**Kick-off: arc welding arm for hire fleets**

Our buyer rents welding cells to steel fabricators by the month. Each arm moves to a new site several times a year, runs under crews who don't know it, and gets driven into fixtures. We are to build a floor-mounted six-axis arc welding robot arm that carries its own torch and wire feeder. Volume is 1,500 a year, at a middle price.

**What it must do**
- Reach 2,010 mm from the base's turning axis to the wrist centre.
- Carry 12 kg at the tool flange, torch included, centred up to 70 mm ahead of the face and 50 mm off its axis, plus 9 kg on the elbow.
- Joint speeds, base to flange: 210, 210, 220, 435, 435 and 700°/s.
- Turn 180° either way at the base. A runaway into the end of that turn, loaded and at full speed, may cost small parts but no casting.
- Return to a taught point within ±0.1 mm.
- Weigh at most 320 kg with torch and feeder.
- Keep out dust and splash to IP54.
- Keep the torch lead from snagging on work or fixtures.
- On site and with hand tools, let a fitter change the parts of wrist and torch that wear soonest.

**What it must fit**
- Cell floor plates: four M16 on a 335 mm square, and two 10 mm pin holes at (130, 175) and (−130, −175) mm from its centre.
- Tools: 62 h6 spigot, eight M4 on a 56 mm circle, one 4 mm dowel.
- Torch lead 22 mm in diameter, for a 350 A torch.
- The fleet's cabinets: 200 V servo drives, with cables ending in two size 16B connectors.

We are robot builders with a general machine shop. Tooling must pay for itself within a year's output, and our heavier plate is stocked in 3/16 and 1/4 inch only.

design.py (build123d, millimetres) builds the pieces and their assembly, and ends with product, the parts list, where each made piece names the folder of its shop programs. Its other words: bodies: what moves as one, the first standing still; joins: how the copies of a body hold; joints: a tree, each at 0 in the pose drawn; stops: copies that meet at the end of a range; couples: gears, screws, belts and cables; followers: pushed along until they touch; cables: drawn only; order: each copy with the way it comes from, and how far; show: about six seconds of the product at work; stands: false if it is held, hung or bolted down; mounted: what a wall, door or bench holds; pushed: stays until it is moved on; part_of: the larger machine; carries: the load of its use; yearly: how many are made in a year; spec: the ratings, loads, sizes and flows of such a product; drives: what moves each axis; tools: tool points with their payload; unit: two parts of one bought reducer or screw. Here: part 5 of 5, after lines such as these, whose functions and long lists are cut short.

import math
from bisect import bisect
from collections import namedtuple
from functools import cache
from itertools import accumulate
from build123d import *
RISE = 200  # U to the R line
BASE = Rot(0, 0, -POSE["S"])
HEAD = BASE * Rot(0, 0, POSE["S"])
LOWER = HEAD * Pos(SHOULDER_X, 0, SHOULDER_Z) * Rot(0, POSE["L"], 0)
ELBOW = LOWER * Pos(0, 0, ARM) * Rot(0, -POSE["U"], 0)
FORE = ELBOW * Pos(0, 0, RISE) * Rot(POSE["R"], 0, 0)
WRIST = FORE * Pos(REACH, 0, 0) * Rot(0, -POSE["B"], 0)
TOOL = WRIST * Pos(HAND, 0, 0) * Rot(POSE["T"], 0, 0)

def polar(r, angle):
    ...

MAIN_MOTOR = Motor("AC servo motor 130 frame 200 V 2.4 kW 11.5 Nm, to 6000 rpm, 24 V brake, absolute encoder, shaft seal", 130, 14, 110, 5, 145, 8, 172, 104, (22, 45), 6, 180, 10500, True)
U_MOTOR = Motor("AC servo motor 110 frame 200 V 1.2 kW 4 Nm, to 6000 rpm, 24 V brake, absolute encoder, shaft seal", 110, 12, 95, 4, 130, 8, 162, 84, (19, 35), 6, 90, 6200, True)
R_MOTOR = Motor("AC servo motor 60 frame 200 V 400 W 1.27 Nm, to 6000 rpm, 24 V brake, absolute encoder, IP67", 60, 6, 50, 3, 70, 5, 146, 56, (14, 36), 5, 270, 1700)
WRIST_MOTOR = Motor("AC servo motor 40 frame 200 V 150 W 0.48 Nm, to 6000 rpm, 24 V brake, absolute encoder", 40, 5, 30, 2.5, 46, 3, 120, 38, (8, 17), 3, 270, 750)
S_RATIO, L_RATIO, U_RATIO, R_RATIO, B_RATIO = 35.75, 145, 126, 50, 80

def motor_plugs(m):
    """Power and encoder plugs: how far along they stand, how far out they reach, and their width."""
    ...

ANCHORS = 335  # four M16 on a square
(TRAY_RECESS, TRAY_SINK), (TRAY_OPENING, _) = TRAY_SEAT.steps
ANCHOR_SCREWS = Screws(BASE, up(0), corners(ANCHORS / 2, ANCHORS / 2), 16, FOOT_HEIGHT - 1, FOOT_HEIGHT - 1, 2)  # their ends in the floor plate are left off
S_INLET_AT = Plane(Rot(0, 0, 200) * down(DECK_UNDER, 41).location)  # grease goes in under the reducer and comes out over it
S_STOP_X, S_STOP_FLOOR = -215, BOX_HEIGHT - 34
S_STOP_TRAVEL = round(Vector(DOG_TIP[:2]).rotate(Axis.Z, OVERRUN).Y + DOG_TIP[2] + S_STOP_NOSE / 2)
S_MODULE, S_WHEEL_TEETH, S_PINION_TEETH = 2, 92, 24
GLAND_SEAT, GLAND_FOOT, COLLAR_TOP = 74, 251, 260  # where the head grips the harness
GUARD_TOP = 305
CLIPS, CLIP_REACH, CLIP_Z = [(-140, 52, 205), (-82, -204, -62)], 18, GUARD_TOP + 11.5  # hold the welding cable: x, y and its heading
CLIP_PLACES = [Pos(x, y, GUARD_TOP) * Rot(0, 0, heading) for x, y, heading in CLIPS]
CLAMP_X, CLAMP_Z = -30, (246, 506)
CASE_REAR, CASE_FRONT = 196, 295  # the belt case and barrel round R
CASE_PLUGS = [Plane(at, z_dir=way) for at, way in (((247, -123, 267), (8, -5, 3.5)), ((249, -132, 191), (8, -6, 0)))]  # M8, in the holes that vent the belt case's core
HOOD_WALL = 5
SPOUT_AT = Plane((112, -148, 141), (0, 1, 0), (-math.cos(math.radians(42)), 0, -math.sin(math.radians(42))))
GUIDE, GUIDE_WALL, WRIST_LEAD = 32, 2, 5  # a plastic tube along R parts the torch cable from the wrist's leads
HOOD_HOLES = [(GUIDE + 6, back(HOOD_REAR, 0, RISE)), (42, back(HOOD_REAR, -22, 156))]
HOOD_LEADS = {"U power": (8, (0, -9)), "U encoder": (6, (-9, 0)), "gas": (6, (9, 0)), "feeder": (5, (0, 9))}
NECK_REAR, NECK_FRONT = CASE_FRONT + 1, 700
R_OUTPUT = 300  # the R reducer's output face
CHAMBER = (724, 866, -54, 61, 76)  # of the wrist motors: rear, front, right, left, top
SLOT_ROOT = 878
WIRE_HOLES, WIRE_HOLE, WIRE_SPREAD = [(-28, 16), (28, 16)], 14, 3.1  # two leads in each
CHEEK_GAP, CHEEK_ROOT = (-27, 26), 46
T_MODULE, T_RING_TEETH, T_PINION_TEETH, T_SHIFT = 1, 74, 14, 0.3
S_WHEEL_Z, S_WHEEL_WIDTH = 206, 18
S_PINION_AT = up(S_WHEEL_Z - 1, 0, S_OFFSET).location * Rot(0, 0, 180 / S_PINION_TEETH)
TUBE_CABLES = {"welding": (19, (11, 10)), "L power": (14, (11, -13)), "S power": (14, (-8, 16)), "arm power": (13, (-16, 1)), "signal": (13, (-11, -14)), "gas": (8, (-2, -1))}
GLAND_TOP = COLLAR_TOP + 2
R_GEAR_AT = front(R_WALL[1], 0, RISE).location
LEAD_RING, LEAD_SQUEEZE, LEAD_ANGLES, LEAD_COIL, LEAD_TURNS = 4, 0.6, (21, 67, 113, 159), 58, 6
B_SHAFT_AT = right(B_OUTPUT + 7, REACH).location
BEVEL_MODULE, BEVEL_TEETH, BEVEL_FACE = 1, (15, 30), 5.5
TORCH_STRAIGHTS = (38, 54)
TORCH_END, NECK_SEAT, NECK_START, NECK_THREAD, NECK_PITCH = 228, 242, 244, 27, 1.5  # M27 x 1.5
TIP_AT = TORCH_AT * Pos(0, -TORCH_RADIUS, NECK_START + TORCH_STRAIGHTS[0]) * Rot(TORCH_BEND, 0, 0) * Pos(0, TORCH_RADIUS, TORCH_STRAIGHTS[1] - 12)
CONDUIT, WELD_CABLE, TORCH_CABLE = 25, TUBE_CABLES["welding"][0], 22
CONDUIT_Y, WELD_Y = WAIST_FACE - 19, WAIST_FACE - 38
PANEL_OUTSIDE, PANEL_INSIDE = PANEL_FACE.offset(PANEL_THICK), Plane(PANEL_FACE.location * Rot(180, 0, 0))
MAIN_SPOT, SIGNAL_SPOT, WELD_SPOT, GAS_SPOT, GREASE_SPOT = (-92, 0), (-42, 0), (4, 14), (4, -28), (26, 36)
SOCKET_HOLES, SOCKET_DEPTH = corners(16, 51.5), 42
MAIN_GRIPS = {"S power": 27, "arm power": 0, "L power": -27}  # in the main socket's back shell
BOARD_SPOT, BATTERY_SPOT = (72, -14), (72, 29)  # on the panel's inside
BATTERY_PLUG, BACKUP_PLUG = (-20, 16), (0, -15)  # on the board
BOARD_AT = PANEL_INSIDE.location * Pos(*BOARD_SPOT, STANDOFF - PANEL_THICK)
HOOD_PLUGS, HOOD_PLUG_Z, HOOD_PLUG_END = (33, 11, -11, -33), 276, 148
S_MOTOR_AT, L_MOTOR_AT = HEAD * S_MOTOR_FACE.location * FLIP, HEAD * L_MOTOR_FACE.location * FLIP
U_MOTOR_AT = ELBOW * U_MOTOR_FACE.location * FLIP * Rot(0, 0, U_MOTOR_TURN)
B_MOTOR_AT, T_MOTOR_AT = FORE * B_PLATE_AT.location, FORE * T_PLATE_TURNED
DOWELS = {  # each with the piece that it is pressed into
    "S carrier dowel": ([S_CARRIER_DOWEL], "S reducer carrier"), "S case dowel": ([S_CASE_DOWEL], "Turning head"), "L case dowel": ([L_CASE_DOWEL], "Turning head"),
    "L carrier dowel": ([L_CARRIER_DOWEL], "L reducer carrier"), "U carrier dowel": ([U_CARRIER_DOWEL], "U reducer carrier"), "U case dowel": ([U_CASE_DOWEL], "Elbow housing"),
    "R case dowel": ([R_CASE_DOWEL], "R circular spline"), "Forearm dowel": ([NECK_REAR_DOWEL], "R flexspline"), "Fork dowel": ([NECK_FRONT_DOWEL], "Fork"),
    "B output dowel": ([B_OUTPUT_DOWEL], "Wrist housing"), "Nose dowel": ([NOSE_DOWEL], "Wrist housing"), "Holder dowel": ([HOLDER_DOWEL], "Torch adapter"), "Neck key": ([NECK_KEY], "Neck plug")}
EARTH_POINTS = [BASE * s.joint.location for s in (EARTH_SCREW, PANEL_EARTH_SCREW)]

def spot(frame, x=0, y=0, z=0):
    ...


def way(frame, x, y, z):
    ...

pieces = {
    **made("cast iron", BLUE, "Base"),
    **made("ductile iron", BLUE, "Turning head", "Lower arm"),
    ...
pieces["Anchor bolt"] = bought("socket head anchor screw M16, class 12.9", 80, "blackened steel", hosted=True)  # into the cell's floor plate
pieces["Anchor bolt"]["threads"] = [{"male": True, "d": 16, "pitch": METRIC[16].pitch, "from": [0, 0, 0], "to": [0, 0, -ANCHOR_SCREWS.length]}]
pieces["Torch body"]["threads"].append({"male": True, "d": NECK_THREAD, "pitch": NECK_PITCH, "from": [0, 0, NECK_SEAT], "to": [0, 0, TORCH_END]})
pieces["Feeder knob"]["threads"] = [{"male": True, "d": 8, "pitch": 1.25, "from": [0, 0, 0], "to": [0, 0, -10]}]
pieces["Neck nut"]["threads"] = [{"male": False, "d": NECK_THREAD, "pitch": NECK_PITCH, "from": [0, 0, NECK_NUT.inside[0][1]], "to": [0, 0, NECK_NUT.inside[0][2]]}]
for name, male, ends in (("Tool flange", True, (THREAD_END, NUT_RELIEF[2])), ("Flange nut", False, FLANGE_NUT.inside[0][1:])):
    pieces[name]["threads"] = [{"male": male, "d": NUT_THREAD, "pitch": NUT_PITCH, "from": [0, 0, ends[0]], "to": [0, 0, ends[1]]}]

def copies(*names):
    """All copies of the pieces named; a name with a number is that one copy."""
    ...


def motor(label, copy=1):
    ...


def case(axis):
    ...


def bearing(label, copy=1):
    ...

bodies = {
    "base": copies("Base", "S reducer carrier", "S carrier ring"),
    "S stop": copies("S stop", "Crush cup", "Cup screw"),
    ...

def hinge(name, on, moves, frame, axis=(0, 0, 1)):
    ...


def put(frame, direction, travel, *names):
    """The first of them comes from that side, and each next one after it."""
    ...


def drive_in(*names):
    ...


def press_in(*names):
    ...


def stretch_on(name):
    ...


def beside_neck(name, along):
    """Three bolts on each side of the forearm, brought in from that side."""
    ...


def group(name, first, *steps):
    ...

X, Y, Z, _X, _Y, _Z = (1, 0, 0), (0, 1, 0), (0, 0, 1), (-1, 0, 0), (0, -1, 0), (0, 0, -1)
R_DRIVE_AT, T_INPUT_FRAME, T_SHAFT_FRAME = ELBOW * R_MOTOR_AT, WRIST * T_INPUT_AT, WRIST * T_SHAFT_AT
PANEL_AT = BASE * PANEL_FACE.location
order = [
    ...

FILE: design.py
    *group("head", "Turning head", put(HEAD, _Z, 100, "Tube seal"), press_in("S case dowel", "L case dowel"), put(HEAD, _Z, 90, "@S reducer"), drive_in("S case bolt")),
    *put(HEAD, Z, 80, "@head"), *drive_in("S carrier bolt"), *group("tube", "Cable tube", stretch_on("Tube ring"), put(HEAD, _Z, 30, "Tube bush")), *put(HEAD, _Z, 260, "@tube"), *drive_in("Tube screw"),
    *put(BASE, _Z, 30, "Grease elbow", "Earth washer-1", "Earth lug-1"), *drive_in("Earth screw", "S outlet plug"),
    *group("panel", "Connector panel", put(PANEL_AT, Z, 60, "Standoff", "Main socket", "Signal socket", "Welding socket", "Gas inlet", "Grease nipple"), drive_in("Socket screw", "Terminal screw"),
           put(PANEL_AT, _Z, 20, "Earth washer-2", "Earth lug-2", "Battery board", "Battery"), drive_in("Panel earth screw", "Board screw", "Battery screw")),
    *put(PANEL_AT, Z, 60, "Panel gasket", "@panel"), *drive_in("Panel screw"), *put(HEAD, Z, 30, "Tube gland"), *drive_in("Gland screw"),
    *put(BASE, _Z, 20, "Tray liner", "Base tray"), *drive_in("Tray screw"),
    *group("S motor", motor("Main"), put(HEAD, _Z, 60, "Main motor ring-1", "S pinion"), put(HEAD * S_PINION_AT, X, 20, "Pinion set screw")),
    *put(HEAD, Z, 70, "@S motor"), *drive_in("S motor screw"),
    # An input gear is listed with the reducer that it is sold with; it is screwed to its motor on the bench, and comes out with it
    *group("L reducer", copies(*case("L"), "L reducer carrier", "L input gear"), stretch_on("L case ring"), put(HEAD, _Y, 10, "L carrier ring"), press_in("L carrier dowel")),
    *group("L motor", motor("Main", 2), put(HEAD, _Y, 60, "Main motor ring-2")),
    *put(HEAD, _Y, 100, "@L reducer"), *drive_in("L case bolt"), *put(HEAD, Y, 160, "@L motor"), *drive_in("L motor screw", "L input screw", "L inlet plug", "Lug screw"),
    *put(HEAD, X, 30, "Stop pad"), *drive_in("Pad screw"), *put(HEAD, Z, 40, "Head plugs"), *drive_in("Head block screw"),
    {"put": ["Harness guard-1"], "path": [spot(HEAD, z=52), spot(HEAD, -340)]}, *drive_in("Guard screw"), *put(HEAD, Z, 30, "Cable clip"), *drive_in("Clip screw", "Spare screw"),
    *group("arm", "Lower arm", put(HEAD, Y, 30, "Arm plug", "Buffer"), put(HEAD, _Y, 30, "Outlet plug"), drive_in("Boss screw")), *put(HEAD, _Y, 60, "@arm"), *drive_in("L carrier bolt"),
    *group("R motor", motor("R"), put(ELBOW, X, 50, "R motor plate"), drive_in("R motor screw"), put(ELBOW, X, 40, "R motor pulley"), put(R_DRIVE_AT, X, 20, "R set screw")),
    *group("R reducer", copies("R circular spline", "R flexspline", "R wave generator"), press_in("R case dowel", "Forearm dowel")),
    *group("U reducer", copies(*case("U"), "U reducer carrier", "U input gear"), stretch_on("U case ring"), put(ELBOW, _Y, 10, "U carrier ring"), press_in("U carrier dowel")),
    *group("U motor", motor("U"), put(ELBOW, _Y, 50, "U motor ring")),
    *group("roll tube", "Roll tube", stretch_on("Roll tube ring")),
    *group("elbow", "Elbow housing", press_in("U case dowel"), put(ELBOW, _Y, 90, "@U reducer"), drive_in("U case bolt"), put(ELBOW, Y, 130, "@U motor"),
           drive_in("U motor screw", "U input screw", "U inlet plug"), put(ELBOW, X, 90, "@R reducer"), drive_in("R case screw"),
           put(ELBOW, _X, 50, "R pulley"), drive_in("R pulley screw"), put(ELBOW, _X, 60, "R plate gasket", "@R motor"), [{"put": ["R belt-1"], "in_place": "threaded"}], drive_in("R plate screw"),
           put(ELBOW, _X, 120, "@roll tube"), drive_in("Roll tube screw"), put(ELBOW, X, 30, "Lead ring-2"), put(ELBOW, _X, 30, "Lead ring-1", "Hood plugs"), drive_in("Hood block screw"),
           put(ELBOW, Y, 20, "Strut plug"), *(put(ELBOW * at.location, Z, 20, plug) for at, plug in zip(CASE_PLUGS, copies("Case plug")))),
    *put(ELBOW, Y, 100, "@elbow"), *drive_in("U carrier bolt"), *put(LOWER, _Y, 20, "Boss cap"), *drive_in("Cap screw"),
    *put(LOWER, _Y, 100, "Waist guard"), *drive_in("Waist screw", "Waist front screw"), *put(LOWER, _Y, 30, "Conduit clamp"), *drive_in("Clamp screw"),
    *put(ELBOW, X, 220, "Guide tube"), *put(FORE, X, 430, "Forearm"), *beside_neck("Forearm bolt", 1),
    # Each bearing is pressed by the ring that is tight, and the second one of a shaft by both rings at once.
    *group("T cartridge", "T shaft", put(WRIST, _X, 70, bearing("T shaft bearing", 2), "T sleeve", bearing("T shaft bearing"), "Bevel wheel"), put(T_SHAFT_FRAME, X, 20, "Wheel pin")),
    *group("pinion", "T input shaft", put(WRIST, _Y, 20, "Bevel pinion"), put(T_INPUT_FRAME, X, 20, "Pinion pin"), put(WRIST, Y, 40, bearing("T input bearing"))),
    *group("trunnion", "Trunnion", put(WRIST, _Y, 50, bearing("Fork bearing"), "@pinion"), put(WRIST, Y, 40, bearing("T input bearing", 2))),
    *group("B shaft", "B input shaft", put(FORE, _Y, 40, bearing("Input bearing"))),
    *group("flange", "Tool flange", put(TOOL, X, 20, "Flange dowel"), put(WRIST, _X, 10, "Bore seal")),

    *group("carrier", "Bearing carrier", put(WRIST, X, 20, bearing("Flange bearing"), "Presser ring"), drive_in("Presser screw"), put(WRIST, _X, 50, "@flange"), put(WRIST, X, 30, "Flange nut")),
    *group("nose", "Wrist nose", put(WRIST, X, 20, "Flange seal")),
    *group("wrist", "Wrist housing", press_in("B output dowel", "Nose dowel"), put(WRIST, X, 80, "Seal track", "Sleeve shim", "@T cartridge"), drive_in("Sleeve screw"),
           put(WRIST, _Y, 40, bearing("B tip bearing"), copies("B flexspline", "B circular spline", "B wave generator")), drive_in("B output screw")),
    *group("B motor", motor("Wrist"), put(FORE, _Y, 30, "Wrist motor plate-1"), drive_in("B motor screw"), put(FORE, _Y, 20, "Small pulley-1"), put(B_MOTOR_AT, X, 20, "Pulley set screw-1")),
    *group("T motor", motor("Wrist", 2), put(FORE, Y, 30, "Wrist motor plate-2"), drive_in("T motor screw"), put(FORE, Y, 20, "Small pulley-3"), put(T_MOTOR_AT, X, 20, "Pulley set screw-3")),
    # The bevel pair is shimmed before the carrier goes on. The sleeve is then turned, and its screws are locked through the notches, while the nose is off.
    *group("fork", "Fork", press_in("Fork dowel"), put(FORE, _X, 30, "Guide bush"), put(FORE, X, 150, "@wrist"), put(FORE, _Y, 60, "@B shaft"), drive_in("Wave screw"),
           put(FORE, _Y, 40, "B pilot"), drive_in("B case screw"), put(FORE, Y, 40, "Trunnion shim", "@trunnion"), drive_in("Trunnion screw"),
           put(WRIST, X, 30, "@carrier"), drive_in("Carrier screw"), put(WRIST, X, 30, "@nose"), drive_in("Nose screw", "T inlet plug", "T outlet plug"),
           put(FORE, _Y, 20, "Shaft key-1", "Small pulley-2"), put(FORE, X, 20, "Pulley set screw-2"), put(FORE, Y, 20, "Shaft key-2", "T pulley"), put(T_INPUT_FRAME, X, 45, "T set screw"),
           put(FORE, _Y, 140, "@B motor"), put(FORE, Y, 140, "@T motor"), [{"put": ["B belt-1", "T belt-1"], "in_place": "threaded"}], drive_in("B plate screw", "T plate screw"),
           put(FORE, _X, 20, "Wire seal"), put(FORE, _Y, 30, "Cover gasket-1", "Right cover"), drive_in("Right cover screw"), put(FORE, Y, 30, "Cover gasket-2", "Left cover"), drive_in("Left cover screw")),
    *put(FORE, X, 30, "@fork"), *beside_neck("Fork bolt", -1),
    {"put": ["Hood-1"], "path": [[round(length * v, 4) for v in way(ELBOW, *direction)] for direction, length in ((_X, 100), (Z, 8.5), (_X, 80))]},
    *drive_in("Hood screw"), *put(ELBOW * SPOUT_AT.location, Z, 20, "Conduit gland"), *put(ELBOW, _X, 20, "Torch grommet", "Lead grommet", "Hood hatch"), *drive_in("Hatch screw"),
    *group("feeder", copies("Wire feeder", "Feeder motor", "Feeder knob"), drive_in("Feeder motor screw"), put(ELBOW, _Z, 20, "Feeder bracket"), drive_in("Feeder screw")),
    *put(ELBOW, Z, 30, "@feeder"), *drive_in("Bracket screw"),
    *group("adapter", "Torch adapter", press_in("Holder dowel")), *put(TOOL, X, 20, "@adapter"), *drive_in("Flange screw"), *put(TOOL, X, 20, "Insulator", "Torch holder", "Screw bush"), *drive_in("Holder screw"),
    *put(TOOL, X, 40, copies("Torch body", "Sensor switch", "Hose clamp")), *drive_in("Switch screw"), *put(TOOL, Y, 15, "Holder set screw-1"), *put(TOOL, Z, 15, "Holder set screw-2"),
    *group("plug", "Neck plug", press_in("Neck key")),
    # Sleeve and boot are stretched over the tip holder after the brazing; the boot is rolled back from the nut while that is tightened.
    *group("neck", "Torch neck", put(TOOL * TIP_AT, Z, 20, "Tip holder"), put(TOOL, _X, 60, "Neck nut", "@plug"),
           [{"put": [soft], "along": "Torch neck-1"} for soft in copies("Neck sleeve", "Neck boot")], stretch_on("Neck ring")),
    *put(TOOL, X, 40, "@neck"), *put(TOOL * TIP_AT, Z, 80, "Contact tip", "Nozzle"),
    *({"put": [bolt], "path": [[0, 0, 40], spot(BASE, 0, y / 2)]} for bolt, (_, y) in zip(copies("Anchor bolt"), ANCHOR_SCREWS.spots)),
]

# The controller stands in a cabinet of its own, with the six drivers, the brake relays, the contactor and the stop button that cuts the drives.
#   drives     3 x 200 V from each driver; rated and peak: S and L 19 and 44 A (a 6 mm2 cable each, from 50 A contacts straight to the motor),
#              U 6 and 16 A (1.5 mm2), R 3 and 8 A, B and T 1.4 and 4 A (0.75 mm2), all four from 16 A contacts through the arm power cable
#   contacts   main socket: 6 of 50 A for S and L; 19 of its 20 of 16 A for twelve phases, six brakes and their return. Signal socket: 42 of 72 for six encoders, 3 for feeder and valve, 2 for the shock sensor
#   earth      from the main socket to a screw and serrated washer on bare metal, one in the base and one on the panel, and by a core in each power lead to every motor's frame; the fuses are in the controller
#   brakes     24 V, 3 A in all, from the brake relays, in each motor's power lead; without it the springs hold every axis
#   encoders   5 V, 1.2 A and a serial pair each, from the drivers, in the signal leads
#   backup     3.6 V, 0.3 mA from the battery, through the battery board's fuses and diodes into the signal cable
#   feeder     24 V, 5 A for its motor and gas valve; the torch's shock sensor opens the stop circuit through the torch cable
#   welding    350 A from the welding source: welding socket, welding cable, feeder, torch cable, torch neck, contact tip; the return lead goes to the work
#   gas        gas inlet, hose, Head plugs and a conduit, the feeder's valve, torch cable, torch neck, nozzle
#   wire       from a drum that stands apart into the feeder's inlet, then through the liners of torch cable and neck to the contact tip
# Main socket > S and L motors. Main and Signal socket > arm power and signal cables > Head plugs > S and L encoders, and two conduits > U and R motors, feeder, and Hood plugs > B and T motors.
def cable(d, *runs, finish="black rubber"):
    """Through runs (body, frame, points); a point may add its direction as three more numbers."""
    stops = [(name, Vector(spot(frame, *p[:3])), Vector(way(frame, *p[3:])) if p[3:] else None) for name, frame, *points in runs for p in points]
    through = []
    for k, (name, here, direction) in enumerate(stops):
        before, after = here - stops[max(k - 1, 0)][1], stops[min(k + 1, len(stops) - 1)][1] - here
        direction = direction or (before * after.length ** 2 + after * before.length ** 2 if before.length and after.length else before + after)
        through.append([name, [round(v, 2) for v in here], [round(v, 4) for v in direction.normalized()]])
    return {"d": d, "finish": finish, "through": through}


def into_plug(name, at, m, which, across, lead=0):
    """The last points of a lead that enters a motor's plug (0 power, 1 encoder) along or across the motor."""
    along, out, wide = motor_plugs(m)[which]
    x, (y, z) = out - max(6, round(0.17 * m.frame)) / 2, across
    return (name, at * Rot(0, 0, m.socket), *[(x, -y * back, along - z * back, 0, y, z) for back in ([wide / 2 + lead] if lead else []) + [wide / 2]])


def conduit(side, level):
    """From under the guard up the lower arm to the hood; side: 1 the front one, -1 the rear one. It slides in the guard's mouth, and its bow there gives 60 more for L."""
    s, spout = side * (CONDUIT / 2 + 1), ELBOW * SPOUT_AT.location
    return cable(CONDUIT, ("head", HEAD, (-179, -52, level, 0, -1, 0), *(((-140, -148, 221), (-81, -186, 224), (-8, -203, 249)), ((-143, -145, 248), (-91, -182, 249), (-38, -199, 263)))[side < 0],
                           (32 + s, -205, GUARD_TOP - 2 - s / 3, 0.7, 0, 1)),
                 ("lower arm", LOWER, (-62 + 0.5 * s, -272 + 0.7 * s, -30 - 0.5 * s), (-6 + s, -248, 115), *((CLAMP_X + s, CONDUIT_Y, z, 0, 0, 1) for z in CLAMP_Z)),
                 ("elbow", ELBOW, (-62 + s, -214, -128), (-26 + s, -198, -2 - s / 2), (42 + 0.7 * s, -181, 72 - 0.7 * s)), ("elbow", spout, (0, s, 0, 0, 0, -1), (0, s, -14, 0, 0, -1)))


def from_conduit(side, x, y):
    """Where a lead leaves that conduit inside the hood."""
    return "elbow", ELBOW * SPOUT_AT.location, (x, side * (CONDUIT / 2 + 1) + y, -14, 0, 0, -1)


def through_hood(name):
    """Through the sealing insert in the hood's rear wall."""
    return "elbow", ELBOW * HOOD_HOLES[1][1].location, *((*HOOD_LEADS[name][1], z, 0, 0, 1) for z in (-HOOD_WALL - 2, 2))


def wrist_lead(k, hood, chamber):
    """B power, B encoder, T power, T encoder: along the guide tube, coiled round it in the forearm, and through the fork's flange. hood, chamber: its slack at either plug.
    The coil holds 1.15 m between the two grips, so that R too twists a lead less than 180 degrees a metre."""
    side, which, angle = (1, -1)[k // 2], k % 2, LEAD_ANGLES[k]
    y, z = polar((GUIDE + WRIST_LEAD) / 2, angle)
    hole = (side * WIRE_HOLES[1][0] + (WIRE_SPREAD, -WIRE_SPREAD)[which], WIRE_HOLES[1][1])
    start, end, steps = R_OUTPUT + 54, NECK_FRONT - 62, 6 * LEAD_TURNS - 2
    pitch = (end - start) / steps
    coil = [(start + n * pitch, *polar(LEAD_COIL / 2, a), pitch, *polar(math.pi * LEAD_COIL / 6, a + 90)) for n in range(steps + 1) for a in [angle + 60 * (n + 1)]]
    return cable(WRIST_LEAD, ("elbow", ELBOW, (HOOD_PLUG_END, HOOD_PLUGS[k], HOOD_PLUG_Z, -1, 0, 0), *hood, *((x, y, RISE + z, 1, 0, 0) for x in (CASE_REAR - 10, R_OUTPUT + 4))),
                 ("elbow", ELBOW * Pos(0, 0, RISE), *coil[:steps // 2]), ("forearm", FORE, *coil[steps // 2:], (NECK_FRONT - 4, *hole, 1, 0, 0), (CHAMBER[0], *hole, 1, 0, 0), *chamber),
                 into_plug("forearm", (B_MOTOR_AT, T_MOTOR_AT)[k // 2], WRIST_MOTOR, which, (-1, 0)))


def through_base(name, socket, level, *lead_in):
    """From a socket once round the tray in the base, and up the tube to the gland: a metre and more of free cable, so that S twists it less than 180 degrees a metre."""
    (d, (x, y)), turn = TUBE_CABLES[name], 55
    inner, rise = turn + y, max(3 * d + 1, 40)
    outer = [(*polar(inner + turn * math.sqrt(2), a), level, *polar(1, a - 90), 0) for a in range(90, -136, -45)]
    inward = [(polar(inner, a)[0] - turn, polar(inner, a)[1] - turn, level, *polar(1, a - 90), 0) for a in (180, 135, 90)]
    upward = [(x - rise + polar(rise, a)[0], y, level + rise + polar(rise, a)[1], polar(1, a + 90)[0], 0, polar(1, a + 90)[1]) for a in (-90, -45, 0)]
    return ("base", INSIDE, (*socket, 0, 0, -1)), ("base", BASE, *lead_in, *outer, *inward, *upward), ("head", HEAD, (x, y, GLAND_FOOT, 0, 0, 1), (x, y, GLAND_TOP, 0, 0, 1))


def to_head_plug(name, plug):
    """From the gland over a bow, and under the guard's top."""
    (x, y), r = TUBE_CABLES[name][1], 40
    bow = [(x - r + polar(r, a)[0], y, GLAND_TOP + polar(r, a)[1], polar(1, a + 90)[0], 0, polar(1, a + 90)[1]) for a in (45, 90, 130)]
    return "head", HEAD, *bow, (x - 96, (3 * y + plug) / 4, 281, -1, 0, 0), (-156, plug, 280, -1, 0, 0)


def main_grip(name):
    return MAIN_SPOT[0], MAIN_GRIPS[name], -SOCKET_DEPTH


INSIDE = BASE * PANEL_OUTSIDE.location
cables = [
    cable(TUBE_CABLES["S power"][0], *through_base("S power", main_grip("S power"), 48, (-150, 106, 67), (-118, 114, 57)),
          ("head", HEAD, (-56, 41, 360, -7, 9, 6)), into_plug("head", S_MOTOR_AT, MAIN_MOTOR, 0, (1, 0))),
    cable(TUBE_CABLES["L power"][0], *through_base("L power", main_grip("L power"), 34, (-166, 76, 42), (-115, 86, 36)),
          ("head", HEAD, (23, -7, 380), (57, 23, 473)), into_plug("head", L_MOTOR_AT, MAIN_MOTOR, 0, (0, -1))),
    cable(TUBE_CABLES["arm power"][0], *through_base("arm power", main_grip("arm power"), 48, (-190, 88, 57), (-100, 102, 48)), to_head_plug("arm power", 12)),
    cable(TUBE_CABLES["signal"][0], *through_base("signal", (*SIGNAL_SPOT, -SOCKET_DEPTH), 48, (-190, 50, 61), (-95, 84, 51)), to_head_plug("signal", -12)),
    cable(TUBE_CABLES["gas"][0], *through_base("gas", (*GAS_SPOT, -20), 34, (-180, 46, 29), (-160, 63, 27), (-122, 94, 28)),
          ("head", HEAD, (-25, -15, 307), (-83, -32, 296, -5, -1, -2), (-156, -36, 280, -1, 0, 0)), finish="blue plastic"),  # shielding gas
    cable(WELD_CABLE, *through_base("welding", (*WELD_SPOT, -24), TRAY_SINK + WELD_CABLE / 2, (-178, 32, 44), (-147, 56, 27), (-106, 92, 17, 6, 5, -0.4), (-56, 125, 15.5, 6, 2.6, 0)),
          ("head", HEAD, (-22, 37, 325, -7, 4, 3)), *(("head", HEAD * CLIP_PLACES[0], (x, 0, CLIP_Z - GUARD_TOP, 1, 0, 0)) for x in (-8, 8)),
          ("head", HEAD, (-177, 15, 316, -1, -3, 0), (-174, -28, 315, 1, -2, 0), (-122, -120, 315)),
          *(("head", HEAD * CLIP_PLACES[1], (x, 0, CLIP_Z - GUARD_TOP, 1, 0, 0)) for x in (-8, 8)), ("head", HEAD, (-14, -264, 305)),
          ("lower arm", LOWER, (-203, -274, -86), (-56, -306, 2), (-16, -272, 124), *((CLAMP_X, WELD_Y, z, 0, 0, 1) for z in CLAMP_Z), (-84, -246, 598), (-169, -220, 678)),
          ("elbow", ELBOW, (-254, -190, 7), (-269, -158, 99), (-219, -130, 161), (-68, -106, 188), (10, -14, 174, 0.15, 1, 0))),
    conduit(1, 229), conduit(-1, 256),
    cable(4, ("base", INSIDE, (MAIN_SPOT[0] + 13, 13.5, -30, 0, 0, -1)), ("base", BASE, (-199, 64, 83), (-139, 47, 87)), ("base", EARTH_POINTS[0], (18, 0, 3.7, -1, 0, 0)), finish="#9ab520 plastic"),  # earth
    cable(4, ("base", INSIDE, (MAIN_SPOT[0] + 13, -13.5, -30, 0, 0, -1)), ("base", BASE, (-226, 57, 43), (-206, -13, 51), (-276, -35, 99)), ("base", EARTH_POINTS[1], (18, 0, 3.7, -1, 0, 0)), finish="#9ab520 plastic"),
    cable(6, ("base", INSIDE, (*GREASE_SPOT, -16, 0, 0, -1)), ("base", BASE, (-198, -32, 86), (-122, -33, 79)), ("base", BASE * S_INLET_AT.location, (14, 0, 13.5, -1, 0, 0)), finish="white plastic"),  # S's grease line
    *[cable(2, ("base", BASE * PANEL_INSIDE.location, (BATTERY_SPOT[0] + x, BATTERY_SPOT[1], 19, 0, 0, 1), (BATTERY_SPOT[0] + x, 15, 33)),
            ("base", BASE * BOARD_AT, (x, BATTERY_PLUG[1], 8, 0, 0, -1)), finish=colour) for x, colour in ((BATTERY_PLUG[0], "red plastic"), (BATTERY_PLUG[0] + 2.5, "black plastic"))],
    cable(5, ("base", BASE * BOARD_AT, (*BACKUP_PLUG, 8, 0, 0, 1)), ("base", BASE, (-244, -64, 100), (-211, 11, 101)), ("base", INSIDE, (SIGNAL_SPOT[0], 30, -30, 0, 0, 1)), finish="grey plastic"),  # backup
    cable(6, ("head", HEAD, (-156, 36, 256, 1, 0, 0), (-94, 70, 252), (-76, 112, 252), (-68, 177, 272), (-63, 202, 381)), into_plug("head", S_MOTOR_AT, MAIN_MOTOR, 1, (-1, 0))),
    cable(6, ("head", HEAD, (-156, -36, 256, 1, 0, 0), (-91, -42, 288), (-69, -35, 318), (-18, 18, 387), (65, 105, 423)), into_plug("head", L_MOTOR_AT, MAIN_MOTOR, 1, (-1, 0))),
    cable(8, from_conduit(1, 4.5, 4.5), ("elbow", ELBOW, (171, -127, 163), (179, -51, 162), (150, -27, 150)), through_hood("U power"), ("elbow", ELBOW, (46, 17, 132), (18, 52, 109)),
          into_plug("elbow", U_MOTOR_AT, U_MOTOR, 0, (1, 0))),
    cable(6, from_conduit(1, -4.5, 4.5), ("elbow", ELBOW, (173, -136, 166), (186, -53, 169), (148, -19, 158)), through_hood("U encoder"), ("elbow", ELBOW, (49, 17, 141)),
          into_plug("elbow", U_MOTOR_AT, U_MOTOR, 1, (1, 0))),
    cable(6, from_conduit(1, 4.5, -4.5), ("elbow", ELBOW, (166, -127, 170), (173, -53, 167), (148, -35, 158)), through_hood("gas"),
          ("elbow", ELBOW, (49, -6, 165), (30, -4, 166, -1, 0, 0)), finish="blue plastic"),  # gas to the valve
    cable(5, from_conduit(1, -4.5, -4.5), ("elbow", ELBOW, (168, -138, 173), (185, -55, 177), (146, -26, 167)), through_hood("feeder"),
          ("elbow", ELBOW, (20, 64, 173), (-31, 84, 176, -1, 0, 0))),  # feeder motor
    cable(6, from_conduit(-1, 4.5, -4.5), ("elbow", ELBOW, (131, -134, 186), (127, -113, 202)), into_plug("elbow", R_DRIVE_AT, R_MOTOR, 0, (0, -1))),
    cable(5, from_conduit(-1, -4.5, -4.5), ("elbow", ELBOW, (138, -140, 205), (123, -133, 221), (70, -130, 214)), into_plug("elbow", R_DRIVE_AT, R_MOTOR, 1, (1, 0))),
    cable(8, from_conduit(-1, 4.5, 4.5), ("elbow", ELBOW, (181, -54, 208), (183, -24, HOOD_PLUG_Z - 10, 0, 0, 1))),  # B and T power
    cable(8, from_conduit(-1, -4.5, 4.5), ("elbow", ELBOW, (175, -91, 198), (180, -73, 208), (183, -38, HOOD_PLUG_Z - 10, 0, 0, 1))),  # B and T encoders
    wrist_lead(0, [(121, 27, 244), (150, 21, 213)], [(772, 44, 4), (812, 57, -7), (862, 42, 9), (832, 9, 24)]),
    wrist_lead(1, [(119, 10, 255), (148, 8, 223)], [(771, 31, 4), (798, 25, -6), (855, 36, 7), (805, 60, 28)]),
    wrist_lead(2, [(119, -10, 255), (148, -8, 223)], [(757, -21, 19), (782, -15, 23)]),
    wrist_lead(3, [(121, -27, 244), (152, -21, 213)], [(758, -33, 20), (781, -34, 24)]),
    # The torch cable bows between the fork's prongs; straightening B takes the bow up.
    cable(TORCH_CABLE, ("elbow", ELBOW, (36, 0, RISE, 1, 0, 0), (CASE_REAR, 0, RISE, 1, 0, 0)),
          ("forearm", FORE, (R_OUTPUT, 0, 0, 1, 0, 0), (SLOT_ROOT, 0, 0, 1, 0, 0), (1005, 0, 36, 1, 0, 0), (1059, 0, 11, 0.85, 0, -1)),
          ("wrist", WRIST, (CHEEK_ROOT, 0, 0, 1, 0, 0)), ("tool", TOOL, (60, 0, 0, 1, 0, 0))),
    cable(4, ("tool", TOOL, (60, 0, 0, 1, 0, 0), (NECK_START + TORCH_STRAIGHTS[0], 0, 0, 1, 0, 0)),
          ("tool", TOOL * TIP_AT, (0, 0, 12 - TORCH_STRAIGHTS[1], 0, 0, 1), (0, 0, 39, 0, 0, 1)), finish="steel"),  # the wire's liner
    # The torch's own braided hose and power strap, which bypass its shock sensor
    cable(9, ("tool", TOOL, (54, -31, -2, 1, -0.5, -0.1), (92, -37, -3), (128, -30, 17), (158, -12, 32, 1, 0.6, 0.5)), finish="aluminium"),
    cable(7, ("tool", TOOL, (54, -6, 29.5, 1, -0.1, 0.5), (95, -10, 34), (158, 6, 33, 1, 0.2, 0))),
]

product = {
    "name": "Six-axis arc welding robot",
    "yearly": 1500,
    "pieces": pieces,
    "bodies": bodies,
    # All screws go in with medium thread locker and the grease plugs with thread sealant. The wrist's nose, the trunnion with its shim, the B pilot and both faces of the B reducer
    # go on with flange sealant; none of these is listed
    "joins": [[a, b, "press"] for a, b in [
        ("S bearing inner-1", "S centre gear-1"), ("Tube seal-1", "Turning head-1"), ("Flange seal-1", "Wrist nose-1"),
        ("B tip bearing outer-1", "Wrist housing-1"), ("Input bearing inner-1", "B input shaft-1"),
        *((f"T input bearing outer-{k}", "Trunnion-1") for k in (1, 2)), *((f"T input bearing inner-{k}", "T input shaft-1") for k in (1, 2)),
        *((f"T shaft bearing outer-{k}", "T sleeve-1") for k in (1, 2)), *((f"T shaft bearing inner-{k}", "T shaft-1") for k in (1, 2)),
        ("Fork bearing inner-1", "Trunnion-1"), ("Flange bearing inner-1", "Tool flange-1"), ("Flange bearing outer-1", "Bearing carrier-1"), ("Bore seal-1", "Tool flange-1"),
        ("Guide bush-1", "Fork-1"), *((spacer, tube) for spacer in copies("Lead ring") for tube in ("Roll tube-1", "Guide tube-1")),
        *((pin, f"{host}-1") for name, (_, host) in DOWELS.items() for pin in copies(name)), *((buffer, "Lower arm-1") for buffer in copies("Buffer")),
        ("Pinion pin-1", "T input shaft-1"), ("Pinion pin-1", "Bevel pinion-1"), ("Wheel pin-1", "T shaft-1"), ("Wheel pin-1", "Bevel wheel-1"), ("Flange dowel-1", "Tool flange-1"),
        ("Nozzle-1", "Tip holder-1"),  # pushed on by hand, and gripped by its insulating liner
        *((post, "Connector panel-1") for post in copies("Standoff")), *((pin, "Base-1") for pin in copies("Foot pin")), *((seal, "Fork-1") for seal in copies("Wire seal")),
        ("Tube gland-1", "Turning head-1"), ("Tube bush-1", "Cable tube-1"), ("Neck boot-1", "Neck nut-1")]]
    + [[a, b, "snap"] for a, b in [
        ("Torch grommet-1", "Hood-1"), ("Lead grommet-1", "Hood-1"), ("Conduit gland-1", "Hood-1"), ("Strut plug-1", "Elbow housing-1"),
        *((plug, "Lower arm-1") for plug in copies("Arm plug"))]]
    + [[a, b, "glue"] for a, b in [
        ("S bearing outer-1", "Turning head-1"), ("Fork bearing outer-1", "Fork-1"), ("Input bearing outer-1", "B pilot-1"), ("Seal track-1", "Wrist housing-1"), ("R motor pulley-1", "R motor rotor-1"),
        ("Small pulley-1", "Wrist motor rotor-1"), ("Small pulley-2", "B input shaft-1"), ("Small pulley-3", "Wrist motor rotor-2"), ("T pulley-1", "T input shaft-1"),
        *((f"{name}-1", f"{host}-1") for name, (pins, host) in DOWELS.items() if pins[0].diamond)]]
    + [[end, "Torch neck-1", "solder"] for end in ("Tip holder-1", "Neck plug-1")],  # silver brazed with a flame
    # The ranges are the bare robot's, and end at the controller's limits; with the torch cable fitted it narrows R, B and T
    "joints": [
        hinge("S", "base", "head", HEAD), hinge("L", "head", "lower arm", LOWER, Y), hinge("U", "lower arm", "elbow", ELBOW, _Y),
        hinge("R", "elbow", "forearm", FORE * Pos(CASE_FRONT, 0, 0), X), hinge("B", "forearm", "wrist", WRIST, _Y), hinge("T", "wrist", "tool", TOOL, X),
        hinge("S input", "head", "S input", HEAD * Pos(0, 0, S_WHEEL_Z)), hinge("S rotor", "head", "S rotor", S_MOTOR_AT, _Z), hinge("L rotor", "head", "L rotor", L_MOTOR_AT, _Z),
        hinge("U rotor", "elbow", "U rotor", U_MOTOR_AT), hinge("R input", "elbow", "R input", ELBOW * R_GEAR_AT), hinge("R rotor", "elbow", "R rotor", R_DRIVE_AT),
        hinge("B input", "forearm", "B input", FORE * B_SHAFT_AT), hinge("B rotor", "forearm", "B rotor", B_MOTOR_AT),
        hinge("T shaft", "wrist", "T shaft", T_SHAFT_FRAME * Pos(0, 0, 35)), hinge("T input", "wrist", "T input", T_INPUT_FRAME * Pos(0, 0, 28)), hinge("T rotor", "forearm", "T rotor", T_MOTOR_AT),
        {"name": "S stop", "type": "slide", "on": "base", "moves": "S stop", "at": spot(BASE, S_STOP_X, 0, S_STOP_FLOOR), "axis": way(BASE, *Y), "range": [-S_STOP_TRAVEL, S_STOP_TRAVEL]}],
    "stops": [{"joint": "S stop", "at": end, "between": [cup, "Base-1"]} for cup, end in zip(copies("Crush cup"), (S_STOP_TRAVEL, -S_STOP_TRAVEL))],
    "followers": [{"joint": "S stop", "between": ["S stop-1", "Turning head-1"], "pushed": True}],
    "couples": [
        {"follows": "S input", "drive": "S", "ratio": S_RATIO, "between": ["S centre gear-1", "S reducer carrier-1"], "unit": True},
        {"follows": "S rotor", "drive": "S input", "ratio": -S_WHEEL_TEETH / S_PINION_TEETH, "between": ["S pinion-1", "S wheel-1"]},
        {"follows": "L rotor", "drive": "L", "ratio": L_RATIO, "between": ["L input gear-1", "L reducer carrier-1"], "unit": True},
        {"follows": "U rotor", "drive": "U", "ratio": -U_RATIO, "between": ["U input gear-1", "U reducer carrier-1"], "unit": True},
        {"follows": "R input", "drive": "R", "ratio": -R_RATIO, "between": ["R wave generator-1", "R flexspline-1"], "unit": True},
        {"follows": "R rotor", "drive": "R input", "between": ["R motor pulley-1", "R pulley-1"], "belt": "R belt-1"},
        {"follows": "B input", "drive": "B", "ratio": -B_RATIO, "between": ["B wave generator-1", "B flexspline-1"], "unit": True},
        {"follows": "B rotor", "drive": "B input", "between": ["Small pulley-1", "Small pulley-2"], "belt": "B belt-1"},
        # Bending B also rolls the bevel gears, and the controller turns the T motor to take that out; the couples leave it out
        {"follows": "T shaft", "drive": "T", "ratio": -T_RING_TEETH / T_PINION_TEETH, "between": ["T shaft-1", "Tool flange-1"]},
        {"follows": "T input", "drive": "T shaft", "ratio": -BEVEL_TEETH[1] / BEVEL_TEETH[0], "between": ["Bevel pinion-1", "Bevel wheel-1"]},
        {"follows": "T rotor", "drive": "T input", "between": ["Small pulley-3", "T pulley-1"], "belt": "T belt-1"}],
    # Each rating is the lesser of the reducer's own and the motor's torque times the ratio, less the losses.
    "drives": [
        {"joint": "S", "by": ["Main motor stator-1", "Main motor rotor-1"], "rated": 980, "peak": 2450, "speed": 210, "brake": True},
        {"joint": "L", "by": ["Main motor stator-2", "Main motor rotor-2"], "rated": 1225, "peak": 3060, "speed": 210, "brake": True},
        {"joint": "U", "by": ["U motor stator-1", "U motor rotor-1"], "rated": 400, "peak": 1030, "speed": 220, "brake": True},
        {"joint": "R", "by": ["R motor stator-1", "R motor rotor-1"], "rated": 53, "peak": 150, "speed": 435, "brake": True},
        {"joint": "B", "by": ["Wrist motor stator-1", "Wrist motor rotor-1"], "rated": 24, "peak": 51, "speed": 435, "brake": True},
        {"joint": "T", "by": ["Wrist motor stator-2", "Wrist motor rotor-2"], "rated": 13, "peak": 25, "speed": 700, "brake": True, "with": "B"}],  # the peak is what the bevel gears bear
    "tools": [{"on": "Tool flange-1", "at": spot(TOOL), "payload_kg": 12}],
    "carries": [{"on": ["Tool flange-1"], "newtons": 118}, {"on": ["Feeder bracket-1"], "newtons": 88}],  # 12 kg at the flange, 9 kg at the elbow
    "cables": cables,
    "order": order,
    "show": [{"move": {"S": -40, "L": 50, "U": -22, "B": 30}, "seconds": 1.4}, {"move": {"S": -35, "L": 72, "U": -8, "R": 25, "B": 40, "T": -120}, "seconds": 0.9},
             {"move": {"S": 20, "L": 72, "U": -8, "R": -25, "B": 40, "T": 120}, "seconds": 2.2, "steady": True}, {"move": {"S": 25, "L": 45, "U": -15, "R": 0, "B": 60, "T": 340}, "seconds": 0.8},
             {"move": {"S": 0, "L": 0, "U": 0, "R": 0, "B": 0, "T": 0}, "seconds": 1.2}],
    "stands": False,
    "part_of": "welding cell",
    "mounted": ["Base-1"],
    "spec": {"grams": 266000,
             "flows": [{"of": "argon", "bar": 1, "in": spot(TOOL, 64), "out": spot(TOOL * TIP_AT, 6, 0, 86), "bore": 2}],
             "volts": 200, "watts": 2000, "ip": 54, "mates": [["Tool flange-1", "PCD 56"], ["Base-1", f"holes {ANCHORS}"]]},
}
